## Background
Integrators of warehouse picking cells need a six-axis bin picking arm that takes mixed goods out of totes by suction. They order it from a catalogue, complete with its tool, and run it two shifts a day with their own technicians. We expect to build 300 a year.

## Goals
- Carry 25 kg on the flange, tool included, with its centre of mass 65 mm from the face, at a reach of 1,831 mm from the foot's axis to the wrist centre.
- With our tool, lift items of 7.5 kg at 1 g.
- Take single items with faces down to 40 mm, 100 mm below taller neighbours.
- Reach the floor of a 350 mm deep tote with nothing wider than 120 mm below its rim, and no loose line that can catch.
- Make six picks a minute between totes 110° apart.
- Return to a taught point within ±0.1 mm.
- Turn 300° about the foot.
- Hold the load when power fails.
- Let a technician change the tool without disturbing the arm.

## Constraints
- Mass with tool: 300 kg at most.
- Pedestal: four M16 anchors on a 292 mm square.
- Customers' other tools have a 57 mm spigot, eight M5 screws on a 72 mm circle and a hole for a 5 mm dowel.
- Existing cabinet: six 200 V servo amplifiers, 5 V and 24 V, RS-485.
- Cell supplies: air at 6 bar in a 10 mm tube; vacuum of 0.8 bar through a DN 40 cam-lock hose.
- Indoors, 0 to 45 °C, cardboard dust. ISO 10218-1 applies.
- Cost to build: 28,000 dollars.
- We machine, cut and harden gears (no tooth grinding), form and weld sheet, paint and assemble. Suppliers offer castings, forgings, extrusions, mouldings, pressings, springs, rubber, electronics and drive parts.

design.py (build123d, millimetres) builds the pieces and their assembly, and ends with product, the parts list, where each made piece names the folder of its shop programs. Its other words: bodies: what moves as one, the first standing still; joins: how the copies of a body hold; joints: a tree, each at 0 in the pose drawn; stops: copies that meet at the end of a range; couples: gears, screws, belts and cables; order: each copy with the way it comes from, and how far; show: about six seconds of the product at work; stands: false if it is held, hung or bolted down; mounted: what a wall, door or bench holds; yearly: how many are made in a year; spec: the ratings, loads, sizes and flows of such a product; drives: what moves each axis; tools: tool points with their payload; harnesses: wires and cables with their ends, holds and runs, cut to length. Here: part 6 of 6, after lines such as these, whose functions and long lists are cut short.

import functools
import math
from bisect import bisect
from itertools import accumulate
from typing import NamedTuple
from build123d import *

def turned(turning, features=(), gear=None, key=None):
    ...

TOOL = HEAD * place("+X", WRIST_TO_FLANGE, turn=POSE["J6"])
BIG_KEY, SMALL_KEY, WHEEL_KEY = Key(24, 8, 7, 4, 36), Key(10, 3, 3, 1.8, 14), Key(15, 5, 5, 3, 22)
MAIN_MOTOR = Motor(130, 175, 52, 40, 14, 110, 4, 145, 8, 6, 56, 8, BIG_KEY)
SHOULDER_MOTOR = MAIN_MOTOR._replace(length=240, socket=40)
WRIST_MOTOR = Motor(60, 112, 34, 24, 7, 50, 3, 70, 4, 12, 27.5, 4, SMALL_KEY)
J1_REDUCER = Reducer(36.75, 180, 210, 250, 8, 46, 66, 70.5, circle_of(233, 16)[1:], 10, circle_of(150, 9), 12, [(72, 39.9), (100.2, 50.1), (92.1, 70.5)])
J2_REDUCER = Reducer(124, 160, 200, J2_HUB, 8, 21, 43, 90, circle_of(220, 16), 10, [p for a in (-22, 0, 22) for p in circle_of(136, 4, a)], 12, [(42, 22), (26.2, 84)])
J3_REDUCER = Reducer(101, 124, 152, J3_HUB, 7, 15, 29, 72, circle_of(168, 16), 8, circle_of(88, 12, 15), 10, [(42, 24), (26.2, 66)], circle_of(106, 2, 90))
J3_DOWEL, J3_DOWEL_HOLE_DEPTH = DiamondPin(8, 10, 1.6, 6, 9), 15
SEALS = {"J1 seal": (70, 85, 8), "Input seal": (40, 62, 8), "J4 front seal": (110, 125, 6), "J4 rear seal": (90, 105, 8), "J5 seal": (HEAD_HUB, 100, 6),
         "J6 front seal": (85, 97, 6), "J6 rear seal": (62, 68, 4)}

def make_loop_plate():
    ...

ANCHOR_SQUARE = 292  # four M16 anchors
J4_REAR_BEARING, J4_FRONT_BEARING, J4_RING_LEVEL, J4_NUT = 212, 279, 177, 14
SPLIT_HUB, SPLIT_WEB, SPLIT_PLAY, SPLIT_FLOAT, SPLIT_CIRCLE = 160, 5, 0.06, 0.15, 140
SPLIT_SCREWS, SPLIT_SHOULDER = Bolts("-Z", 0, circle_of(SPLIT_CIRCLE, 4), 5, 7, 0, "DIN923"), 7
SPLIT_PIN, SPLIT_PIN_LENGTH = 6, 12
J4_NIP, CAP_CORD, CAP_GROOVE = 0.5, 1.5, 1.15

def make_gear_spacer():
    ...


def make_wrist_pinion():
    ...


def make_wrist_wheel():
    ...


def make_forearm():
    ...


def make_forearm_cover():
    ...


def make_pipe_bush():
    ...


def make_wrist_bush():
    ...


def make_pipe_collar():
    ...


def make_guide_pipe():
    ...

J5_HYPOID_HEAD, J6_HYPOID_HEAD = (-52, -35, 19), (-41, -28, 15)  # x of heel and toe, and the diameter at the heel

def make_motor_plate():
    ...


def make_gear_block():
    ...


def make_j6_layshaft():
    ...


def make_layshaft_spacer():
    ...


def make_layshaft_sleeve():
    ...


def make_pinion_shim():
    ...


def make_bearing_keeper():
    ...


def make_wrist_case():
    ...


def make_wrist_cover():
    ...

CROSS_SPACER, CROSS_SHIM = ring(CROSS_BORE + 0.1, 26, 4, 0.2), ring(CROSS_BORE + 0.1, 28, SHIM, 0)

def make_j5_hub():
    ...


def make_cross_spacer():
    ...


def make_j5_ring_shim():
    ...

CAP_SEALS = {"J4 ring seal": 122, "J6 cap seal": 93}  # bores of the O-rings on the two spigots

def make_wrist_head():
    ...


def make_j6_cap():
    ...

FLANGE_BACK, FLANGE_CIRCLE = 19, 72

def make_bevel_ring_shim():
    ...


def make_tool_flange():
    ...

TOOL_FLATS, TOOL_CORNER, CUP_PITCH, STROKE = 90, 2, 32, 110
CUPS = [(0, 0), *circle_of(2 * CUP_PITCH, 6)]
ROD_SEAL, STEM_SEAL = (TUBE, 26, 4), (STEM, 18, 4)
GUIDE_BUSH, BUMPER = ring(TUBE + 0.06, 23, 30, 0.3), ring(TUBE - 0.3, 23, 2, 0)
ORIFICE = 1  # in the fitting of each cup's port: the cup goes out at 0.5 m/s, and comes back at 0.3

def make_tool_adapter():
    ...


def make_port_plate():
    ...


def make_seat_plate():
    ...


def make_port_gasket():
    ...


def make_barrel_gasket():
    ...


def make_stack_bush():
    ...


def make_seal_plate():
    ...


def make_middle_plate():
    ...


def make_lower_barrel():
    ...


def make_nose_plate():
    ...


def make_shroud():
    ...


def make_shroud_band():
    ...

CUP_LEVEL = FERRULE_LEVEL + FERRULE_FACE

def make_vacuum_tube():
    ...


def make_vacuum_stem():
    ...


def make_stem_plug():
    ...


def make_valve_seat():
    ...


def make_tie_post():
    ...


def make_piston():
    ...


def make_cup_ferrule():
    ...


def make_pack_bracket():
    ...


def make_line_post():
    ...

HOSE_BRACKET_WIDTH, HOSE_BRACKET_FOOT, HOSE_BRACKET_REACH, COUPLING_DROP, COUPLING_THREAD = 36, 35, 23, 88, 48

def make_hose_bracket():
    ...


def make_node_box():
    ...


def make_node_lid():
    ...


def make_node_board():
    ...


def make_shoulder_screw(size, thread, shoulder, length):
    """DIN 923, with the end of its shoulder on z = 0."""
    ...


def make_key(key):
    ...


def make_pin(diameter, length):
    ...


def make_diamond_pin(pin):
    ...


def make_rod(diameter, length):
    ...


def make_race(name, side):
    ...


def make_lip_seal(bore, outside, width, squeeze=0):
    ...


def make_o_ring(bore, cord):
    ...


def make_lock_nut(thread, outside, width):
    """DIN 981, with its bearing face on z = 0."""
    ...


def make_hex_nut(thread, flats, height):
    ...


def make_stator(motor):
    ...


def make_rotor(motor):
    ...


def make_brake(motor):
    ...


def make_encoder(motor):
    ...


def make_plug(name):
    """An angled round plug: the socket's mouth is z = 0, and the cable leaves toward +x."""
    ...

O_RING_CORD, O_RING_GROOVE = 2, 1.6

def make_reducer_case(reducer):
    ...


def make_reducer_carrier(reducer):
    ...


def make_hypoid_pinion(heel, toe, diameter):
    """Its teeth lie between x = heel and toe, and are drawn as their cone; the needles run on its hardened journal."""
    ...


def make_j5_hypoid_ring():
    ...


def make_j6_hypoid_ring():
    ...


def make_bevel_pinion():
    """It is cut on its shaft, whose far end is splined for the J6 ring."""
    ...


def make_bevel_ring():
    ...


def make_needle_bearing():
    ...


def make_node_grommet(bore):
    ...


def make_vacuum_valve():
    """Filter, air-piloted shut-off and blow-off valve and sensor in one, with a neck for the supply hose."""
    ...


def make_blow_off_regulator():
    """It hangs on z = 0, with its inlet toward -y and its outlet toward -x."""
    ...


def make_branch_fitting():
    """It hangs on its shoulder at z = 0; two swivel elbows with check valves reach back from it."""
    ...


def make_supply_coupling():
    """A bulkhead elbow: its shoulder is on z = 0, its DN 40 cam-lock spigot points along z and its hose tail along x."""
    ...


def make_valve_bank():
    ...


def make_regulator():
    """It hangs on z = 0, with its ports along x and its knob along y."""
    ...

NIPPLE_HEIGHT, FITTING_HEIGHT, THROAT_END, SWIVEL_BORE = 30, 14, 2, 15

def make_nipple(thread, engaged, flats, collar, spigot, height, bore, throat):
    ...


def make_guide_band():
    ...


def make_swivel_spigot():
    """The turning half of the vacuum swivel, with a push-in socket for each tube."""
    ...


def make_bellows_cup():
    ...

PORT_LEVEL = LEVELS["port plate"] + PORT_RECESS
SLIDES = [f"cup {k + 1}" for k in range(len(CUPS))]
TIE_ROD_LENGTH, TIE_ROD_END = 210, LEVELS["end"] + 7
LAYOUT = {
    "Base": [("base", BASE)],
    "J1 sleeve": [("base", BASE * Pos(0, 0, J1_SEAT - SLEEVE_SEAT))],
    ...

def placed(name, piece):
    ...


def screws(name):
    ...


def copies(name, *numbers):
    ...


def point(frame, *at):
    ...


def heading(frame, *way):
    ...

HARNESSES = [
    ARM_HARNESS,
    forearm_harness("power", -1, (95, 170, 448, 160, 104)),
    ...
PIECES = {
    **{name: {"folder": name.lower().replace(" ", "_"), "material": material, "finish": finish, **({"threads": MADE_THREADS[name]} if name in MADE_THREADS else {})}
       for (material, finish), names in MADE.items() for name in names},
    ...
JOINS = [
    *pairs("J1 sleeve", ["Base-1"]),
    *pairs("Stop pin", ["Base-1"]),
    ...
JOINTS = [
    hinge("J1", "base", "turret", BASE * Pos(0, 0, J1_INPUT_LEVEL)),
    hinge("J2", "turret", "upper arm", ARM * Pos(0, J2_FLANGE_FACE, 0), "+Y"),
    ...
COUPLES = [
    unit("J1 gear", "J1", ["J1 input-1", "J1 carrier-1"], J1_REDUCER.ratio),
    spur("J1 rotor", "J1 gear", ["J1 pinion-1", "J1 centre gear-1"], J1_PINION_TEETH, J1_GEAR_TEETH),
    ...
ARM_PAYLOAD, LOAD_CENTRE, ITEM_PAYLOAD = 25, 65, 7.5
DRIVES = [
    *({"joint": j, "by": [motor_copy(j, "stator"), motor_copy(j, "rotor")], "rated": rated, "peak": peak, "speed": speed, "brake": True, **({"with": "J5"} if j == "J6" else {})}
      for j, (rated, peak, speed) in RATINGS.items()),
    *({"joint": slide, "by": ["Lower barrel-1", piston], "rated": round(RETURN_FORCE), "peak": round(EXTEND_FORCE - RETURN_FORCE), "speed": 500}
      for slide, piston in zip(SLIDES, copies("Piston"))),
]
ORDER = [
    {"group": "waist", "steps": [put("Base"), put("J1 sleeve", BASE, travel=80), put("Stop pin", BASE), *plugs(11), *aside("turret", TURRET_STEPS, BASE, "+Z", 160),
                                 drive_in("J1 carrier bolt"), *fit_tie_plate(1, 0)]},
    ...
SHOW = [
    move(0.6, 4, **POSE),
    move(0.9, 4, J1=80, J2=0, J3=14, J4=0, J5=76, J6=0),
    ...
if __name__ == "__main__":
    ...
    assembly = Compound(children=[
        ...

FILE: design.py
        *placed("Split gear pin", make_pin(SPLIT_PIN, SPLIT_PIN_LENGTH)),  # Split gear pin
        *placed("Split gear screw", make_shoulder_screw(SPLIT_SCREWS.size, SPLIT_SCREWS.length, SPLIT_SHOULDER, SPLIT_WEB + SPLIT_FLOAT)),  # Split gear screw
        *placed("Gear spacer", make_gear_spacer()),  # Gear spacer
        *placed("Spindle nut", make_lock_nut(100, 120, J4_NUT)),  # Spindle nut
        *placed("Forearm", make_forearm()),  # Forearm
        *placed("Forearm cover", make_forearm_cover()),  # Forearm cover
        *placed("Guide pipe", make_guide_pipe()),  # Guide pipe
        *placed("Pipe bush", make_pipe_bush()),  # Pipe bush
        *placed("Wrist bush", make_wrist_bush()),  # Wrist bush
        *placed("Pipe collar", make_pipe_collar()),  # Pipe collar
        *placed("Wrist case", make_wrist_case()),  # Wrist case
        *placed("Wrist cover", make_wrist_cover()),  # Wrist cover
        *placed("Motor plate", make_motor_plate()),  # Motor plate
        *placed("Gear block", make_gear_block()),  # Gear block
        *placed("Dowel", make_pin(5, 16)),  # Dowel
        *placed("Wrist dowel", make_pin(5, 24)),  # Wrist dowel
        *placed("J3 dowel", make_diamond_pin(J3_DOWEL)),  # J3 dowel
        *placed("Wrist pinion", make_wrist_pinion()),  # Wrist pinion
        *placed("Wrist wheel", make_wrist_wheel()),  # Wrist wheel
        *placed("Small key", make_key(SMALL_KEY)),  # Small key
        *placed("J6 layshaft", make_j6_layshaft()),  # J6 layshaft
        *placed("Layshaft spacer", make_layshaft_spacer()),  # Layshaft spacer
        *placed("Layshaft sleeve", make_layshaft_sleeve()),  # Layshaft sleeve
        *placed("J5 hypoid pinion", make_hypoid_pinion(*J5_HYPOID_HEAD)),  # J5 hypoid pinion
        *placed("J6 hypoid pinion", make_hypoid_pinion(*J6_HYPOID_HEAD)),  # J6 hypoid pinion
        *placed("Bearing keeper", make_bearing_keeper()),  # Bearing keeper
        *placed("Needle bearing", make_needle_bearing()),  # Needle bearing
        *placed("Pinion shim", make_pinion_shim()),  # Pinion shim
        *placed("Pinion nut", make_lock_nut(12, 22, 4)),  # Pinion nut
        *placed("J5 seal", make_lip_seal(*SEALS["J5 seal"])),  # J5 seal
        *placed("Wrist head", make_wrist_head()),  # Wrist head
        *placed("J5 hub", make_j5_hub()),  # J5 hub
        *placed("J5 ring shim", make_j5_ring_shim()),  # J5 ring shim
        *placed("Cross shim", turned(CROSS_SHIM)),  # Cross shim
        *placed("J5 hypoid ring", make_j5_hypoid_ring()),  # J5 hypoid ring
        *placed("Cross spacer", make_cross_spacer()),  # Cross spacer
        *placed("J6 hypoid ring", make_j6_hypoid_ring()),  # J6 hypoid ring
        *placed("Bevel pinion", make_bevel_pinion()),  # Bevel pinion
        *placed("J6 cap", make_j6_cap()),  # J6 cap
        *placed("J6 cap seal", make_o_ring(CAP_SEALS["J6 cap seal"], CAP_CORD)),  # J6 cap seal
        *placed("J6 front seal", make_lip_seal(*SEALS["J6 front seal"])),  # J6 front seal
        *placed("J6 rear seal", make_lip_seal(*SEALS["J6 rear seal"])),  # J6 rear seal
        *placed("Tool flange", make_tool_flange()),  # Tool flange
        *placed("Bevel ring", make_bevel_ring()),  # Bevel ring
        *placed("Bevel ring shim", make_bevel_ring_shim()),  # Bevel ring shim
        *placed("Tool adapter", make_tool_adapter()),  # Tool adapter
        *placed("Port plate", make_port_plate()),  # Port plate
        *placed("Seat plate", make_seat_plate()),  # Seat plate
        *placed("Middle plate", make_middle_plate()),  # Middle plate
        *placed("Lower barrel", make_lower_barrel()),  # Lower barrel
        *placed("Nose plate", make_nose_plate()),  # Nose plate
        *placed("Seal plate", make_seal_plate()),  # Seal plate
        *placed("Valve seat", make_valve_seat()),  # Valve seat
        *placed("Port gasket", make_port_gasket()),  # Port gasket
        *placed("Barrel gasket", make_barrel_gasket()),  # Barrel gasket
        *placed("Stack bush", make_stack_bush()),  # Stack bush
        *placed("Shroud", make_shroud()),  # Shroud
        *placed("Shroud band", make_shroud_band()),  # Shroud band
        *placed("Tie rod", make_rod(5, TIE_ROD_LENGTH)),  # Tie rod
        *placed("Tie rod nut", make_hex_nut(5, 8, 5)),  # Tie rod nut
        *placed("Swivel body", make_nipple(20, 9, 24, 6, 23, 10, 17.5, SWIVEL_BORE)),  # Swivel body
        *placed("Swivel spigot", make_swivel_spigot()),  # Swivel spigot
        *placed("Throttle fitting", make_nipple(5, 4, 7, 5, 7, FITTING_HEIGHT, 2.5, ORIFICE)),  # Throttle fitting
        *placed("Air fitting", make_nipple(5, 4, 7, 5, 7, FITTING_HEIGHT, 2.5, 2.5)),  # Air fitting
        *placed("Tie post", make_tie_post()),  # Tie post
        *placed("Rod seal", make_lip_seal(*ROD_SEAL, 0.4)),  # Rod seal
        *placed("Stem seal", make_lip_seal(*STEM_SEAL, 0.4)),  # Stem seal
        *placed("Guide bush", turned(GUIDE_BUSH)),  # Guide bush
        *placed("Vacuum stem", make_vacuum_stem()),  # Vacuum stem
        *placed("Stem plug", make_stem_plug()),  # Stem plug
        *placed("Vacuum tube", make_vacuum_tube()),  # Vacuum tube
        *placed("Piston", make_piston()),  # Piston
        *placed("Piston ring", make_o_ring(22.3, 1.5)),  # Piston ring
        *placed("Guide band", make_guide_band()),  # Guide band
        *placed("Bumper", turned(BUMPER)),  # Bumper
        *placed("Cup ferrule", make_cup_ferrule()),  # Cup ferrule
        *placed("Bellows cup", make_bellows_cup()),  # Bellows cup
        *placed("Pack bracket", make_pack_bracket()),  # Pack bracket
        *placed("Line post", make_line_post()),  # Line post
        *placed("Vacuum valve", make_vacuum_valve()),  # Vacuum valve
        *placed("Valve bank", make_valve_bank()),  # Valve bank
        *placed("Regulator", make_regulator()),  # Regulator
        *placed("Blow-off regulator", make_blow_off_regulator()),  # Blow-off regulator
        *placed("Branch fitting", make_branch_fitting()),  # Branch fitting
        *placed("Loop plate", make_loop_plate()),  # Loop plate
        *placed("Hose bracket", make_hose_bracket()),  # Hose bracket
        *placed("Supply coupling", make_supply_coupling()),  # Supply coupling
        *placed("Coupling nut", make_hex_nut(COUPLING_THREAD, 55, 7)),  # Coupling nut
        *placed("Node box", make_node_box()),  # Node box
        *placed("Node grommet", make_node_grommet(5)),  # Node grommet
        *placed("Small node grommet", make_node_grommet(3.6)),  # Small node grommet
        *placed("Node lid", make_node_lid()),  # Node lid
        *placed("Node board", make_node_board()),  # Node board
        *placed("Main stator", make_stator(MAIN_MOTOR)),  # Main stator
        *placed("Main rotor", make_rotor(MAIN_MOTOR)),  # Main rotor
        *placed("Main brake", make_brake(MAIN_MOTOR)),  # Main brake
        *placed("Main encoder", make_encoder(MAIN_MOTOR)),  # Main encoder
        *placed("Shoulder stator", make_stator(SHOULDER_MOTOR)),  # Shoulder stator
        *placed("Shoulder rotor", make_rotor(SHOULDER_MOTOR)),  # Shoulder rotor
        *placed("Shoulder brake", make_brake(SHOULDER_MOTOR)),  # Shoulder brake
        *placed("Shoulder encoder", make_encoder(SHOULDER_MOTOR)),  # Shoulder encoder
        *placed("Wrist stator", make_stator(WRIST_MOTOR)),  # Wrist stator
        *placed("Wrist rotor", make_rotor(WRIST_MOTOR)),  # Wrist rotor
        *placed("Wrist brake", make_brake(WRIST_MOTOR)),  # Wrist brake
        *placed("Wrist encoder", make_encoder(WRIST_MOTOR)),  # Wrist encoder
        *placed("Power plug", make_plug("Power plug")),  # Power plug
        *placed("Shoulder plug", make_plug("Shoulder plug")),  # Shoulder plug
        *placed("Encoder plug", make_plug("Encoder plug")),  # Encoder plug
        *placed("J1 carrier", make_reducer_carrier(J1_REDUCER)),  # J1 carrier
        *placed("J2 carrier", make_reducer_carrier(J2_REDUCER)),  # J2 carrier
        *placed("J3 carrier", make_reducer_carrier(J3_REDUCER)),  # J3 carrier
        *placed("J1 case", make_reducer_case(J1_REDUCER)),  # J1 case
        *placed("J2 case", make_reducer_case(J2_REDUCER)),  # J2 case
        *placed("J3 case", make_reducer_case(J3_REDUCER)),  # J3 case
        *placed("J1 case seal", make_o_ring(J1_REDUCER.body - 3.5, O_RING_CORD)),  # J1 case seal
        *placed("J2 case seal", make_o_ring(J2_REDUCER.body - 3.5, O_RING_CORD)),  # J2 case seal
        *placed("J3 case seal", make_o_ring(J3_REDUCER.body - 3.5, O_RING_CORD)),  # J3 case seal
        *placed("J4 bearing inner", make_race("71820", "inner")),  # J4 bearing inner
        *placed("J5 bearing inner", make_race("J5", "inner")),  # J5 bearing inner
        *placed("J6 bearing inner", make_race("RA8008", "inner")),  # J6 bearing inner
        *placed("Pinion bearing inner", make_race("7201B", "inner")),  # Pinion bearing inner
        *placed("J4 pinion bearing inner", make_race("6001", "inner")),  # J4 pinion bearing inner
        *placed("J4 wheel bearing inner", make_race("6802", "inner")),  # J4 wheel bearing inner
        *placed("Layshaft bearing inner", make_race("6800", "inner")),  # Layshaft bearing inner
        *placed("Cross bearing inner", make_race("7204B", "inner")),  # Cross bearing inner
        *placed("J4 bearing outer", make_race("71820", "outer")),  # J4 bearing outer
        *placed("J5 bearing outer", make_race("J5", "outer")),  # J5 bearing outer
        *placed("J6 bearing outer", make_race("RA8008", "outer")),  # J6 bearing outer
        *placed("Pinion bearing outer", make_race("7201B", "outer")),  # Pinion bearing outer
        *placed("J4 pinion bearing outer", make_race("6001", "outer")),  # J4 pinion bearing outer
        *placed("J4 wheel bearing outer", make_race("6802", "outer")),  # J4 wheel bearing outer
        *placed("Layshaft bearing outer", make_race("6800", "outer")),  # Layshaft bearing outer
        *placed("Cross bearing outer", make_race("7204B", "outer")),  # Cross bearing outer
        *screws("J1 carrier bolt"),  # J1 carrier bolt
        *screws("J1 case bolt"),  # J1 case bolt
        *screws("J1 gear bolt"),  # J1 gear bolt
        *screws("J1 pinion screw"),  # J1 pinion screw
        *screws("J2 draw bolt"),  # J2 draw bolt
        *screws("J3 draw bolt"),  # J3 draw bolt
        *screws("J2 carrier bolt"),  # J2 carrier bolt
        *screws("J2 case bolt"),  # J2 case bolt
        *screws("J3 carrier bolt"),  # J3 carrier bolt
        *screws("J3 case bolt"),  # J3 case bolt
        *screws("Main motor bolt"),  # Main motor bolt
        *screws("Wrist motor screw"),  # Wrist motor screw
        *screws("Gear screw"),  # Gear screw
        *screws("Cross shaft screw"),  # Cross shaft screw
        *screws("Tie plate screw"),  # Tie plate screw
        *screws("Long tie screw"),  # Long tie screw
        *screws("Buffer bolt"),  # Buffer bolt
        *screws("Arm buffer bolt"),  # Arm buffer bolt
        *screws("Panel screw"),  # Panel screw
        *screws("Socket screw"),  # Socket screw
        *screws("Battery screw"),  # Battery screw
        *screws("Junction screw"),  # Junction screw
        *screws("Earth screw"),  # Earth screw
        *screws("Base earth screw"),  # Base earth screw
        *screws("Gearbox screw"),  # Gearbox screw
        *screws("Seal ring screw"),  # Seal ring screw
        *screws("Side cover screw"),  # Side cover screw
        *screws("Grease plug"),  # Grease plug
        *screws("Small grease plug"),  # Small grease plug
        *screws("Spindle bolt"),  # Spindle bolt
        *screws("Forearm bolt"),  # Forearm bolt
        *screws("Forearm cover screw"),  # Forearm cover screw
        *screws("Wrist bolt"),  # Wrist bolt
        *screws("Motor plate screw"),  # Motor plate screw
        *screws("Gear block screw"),  # Gear block screw
        *screws("J5 bearing screw"),  # J5 bearing screw
        *screws("J5 hub bolt"),  # J5 hub bolt
        *screws("Wrist cover screw"),  # Wrist cover screw
        *screws("J6 cap screw"),  # J6 cap screw
        *screws("Bevel screw"),  # Bevel screw
        *screws("Adapter bolt"),  # Adapter bolt
        *screws("Tool screw"),  # Tool screw
        *screws("Shroud screw"),  # Shroud screw
        *screws("Pack bolt"),  # Pack bolt
        *screws("Line post screw"),  # Line post screw
        *screws("Valve screw"),  # Valve screw
        *screws("Node box screw"),  # Node box screw
        *screws("Node board screw"),  # Node board screw
    ])

product = {
    "name": "Six-axis bin picking arm",
    "yearly": 300,
    "pieces": PIECES,
    "bodies": {body: [copy for name, rows in LAYOUT.items() for copy, (on, _) in zip(copies(name), rows) if on == body] for body in ["base", *(j["moves"] for j in JOINTS)]},
    "joins": JOINS,
    "joints": JOINTS,
    "stops": [{"joint": slide, "at": at, "between": [f"{piece}-{n}", stop]}
              for n, slide in enumerate(SLIDES, 1) for at, piece, stop in ((0, "Valve seat", f"Stem plug-{n}"), (STROKE, "Bumper", "Nose plate-1"))],
    "couples": COUPLES,
    "drives": DRIVES,
    "tools": [{"on": "Tool flange-1", "at": point(TOOL, 0, 0, LOAD_CENTRE), "payload_kg": ARM_PAYLOAD}],
    "harnesses": HARNESSES,
    "order": ORDER,
    "show": SHOW,
    "stands": False,
    "mounted": ["Base-1"],
    "spec": {
        "grams": 262000,
        "mates": [["Tool flange-1", f"PCD {FLANGE_CIRCLE}"], ["Base-1", f"holes {ANCHOR_SQUARE}"]],
        "loads": [{"on": ferrule, "newtons": round(2 * 9.81 * ITEM_PAYLOAD / len(CUPS)), "way": heading(TOOL, 0, 0, 1)} for ferrule in copies("Cup ferrule")],  # the item, lifted at 1 g
        "flows": [{"of": "air", "bar": 0.8, "in": point(TOOL, *CUPS[k], CUP_LEVEL), "out": point(TOOL, 0, 0, PORT_LEVEL - 20),
                   "open": {SLIDES[k]: STROKE}, "shut": {SLIDES[k]: 0}, "bore": 10} for k in (0, 1)],
    },
}
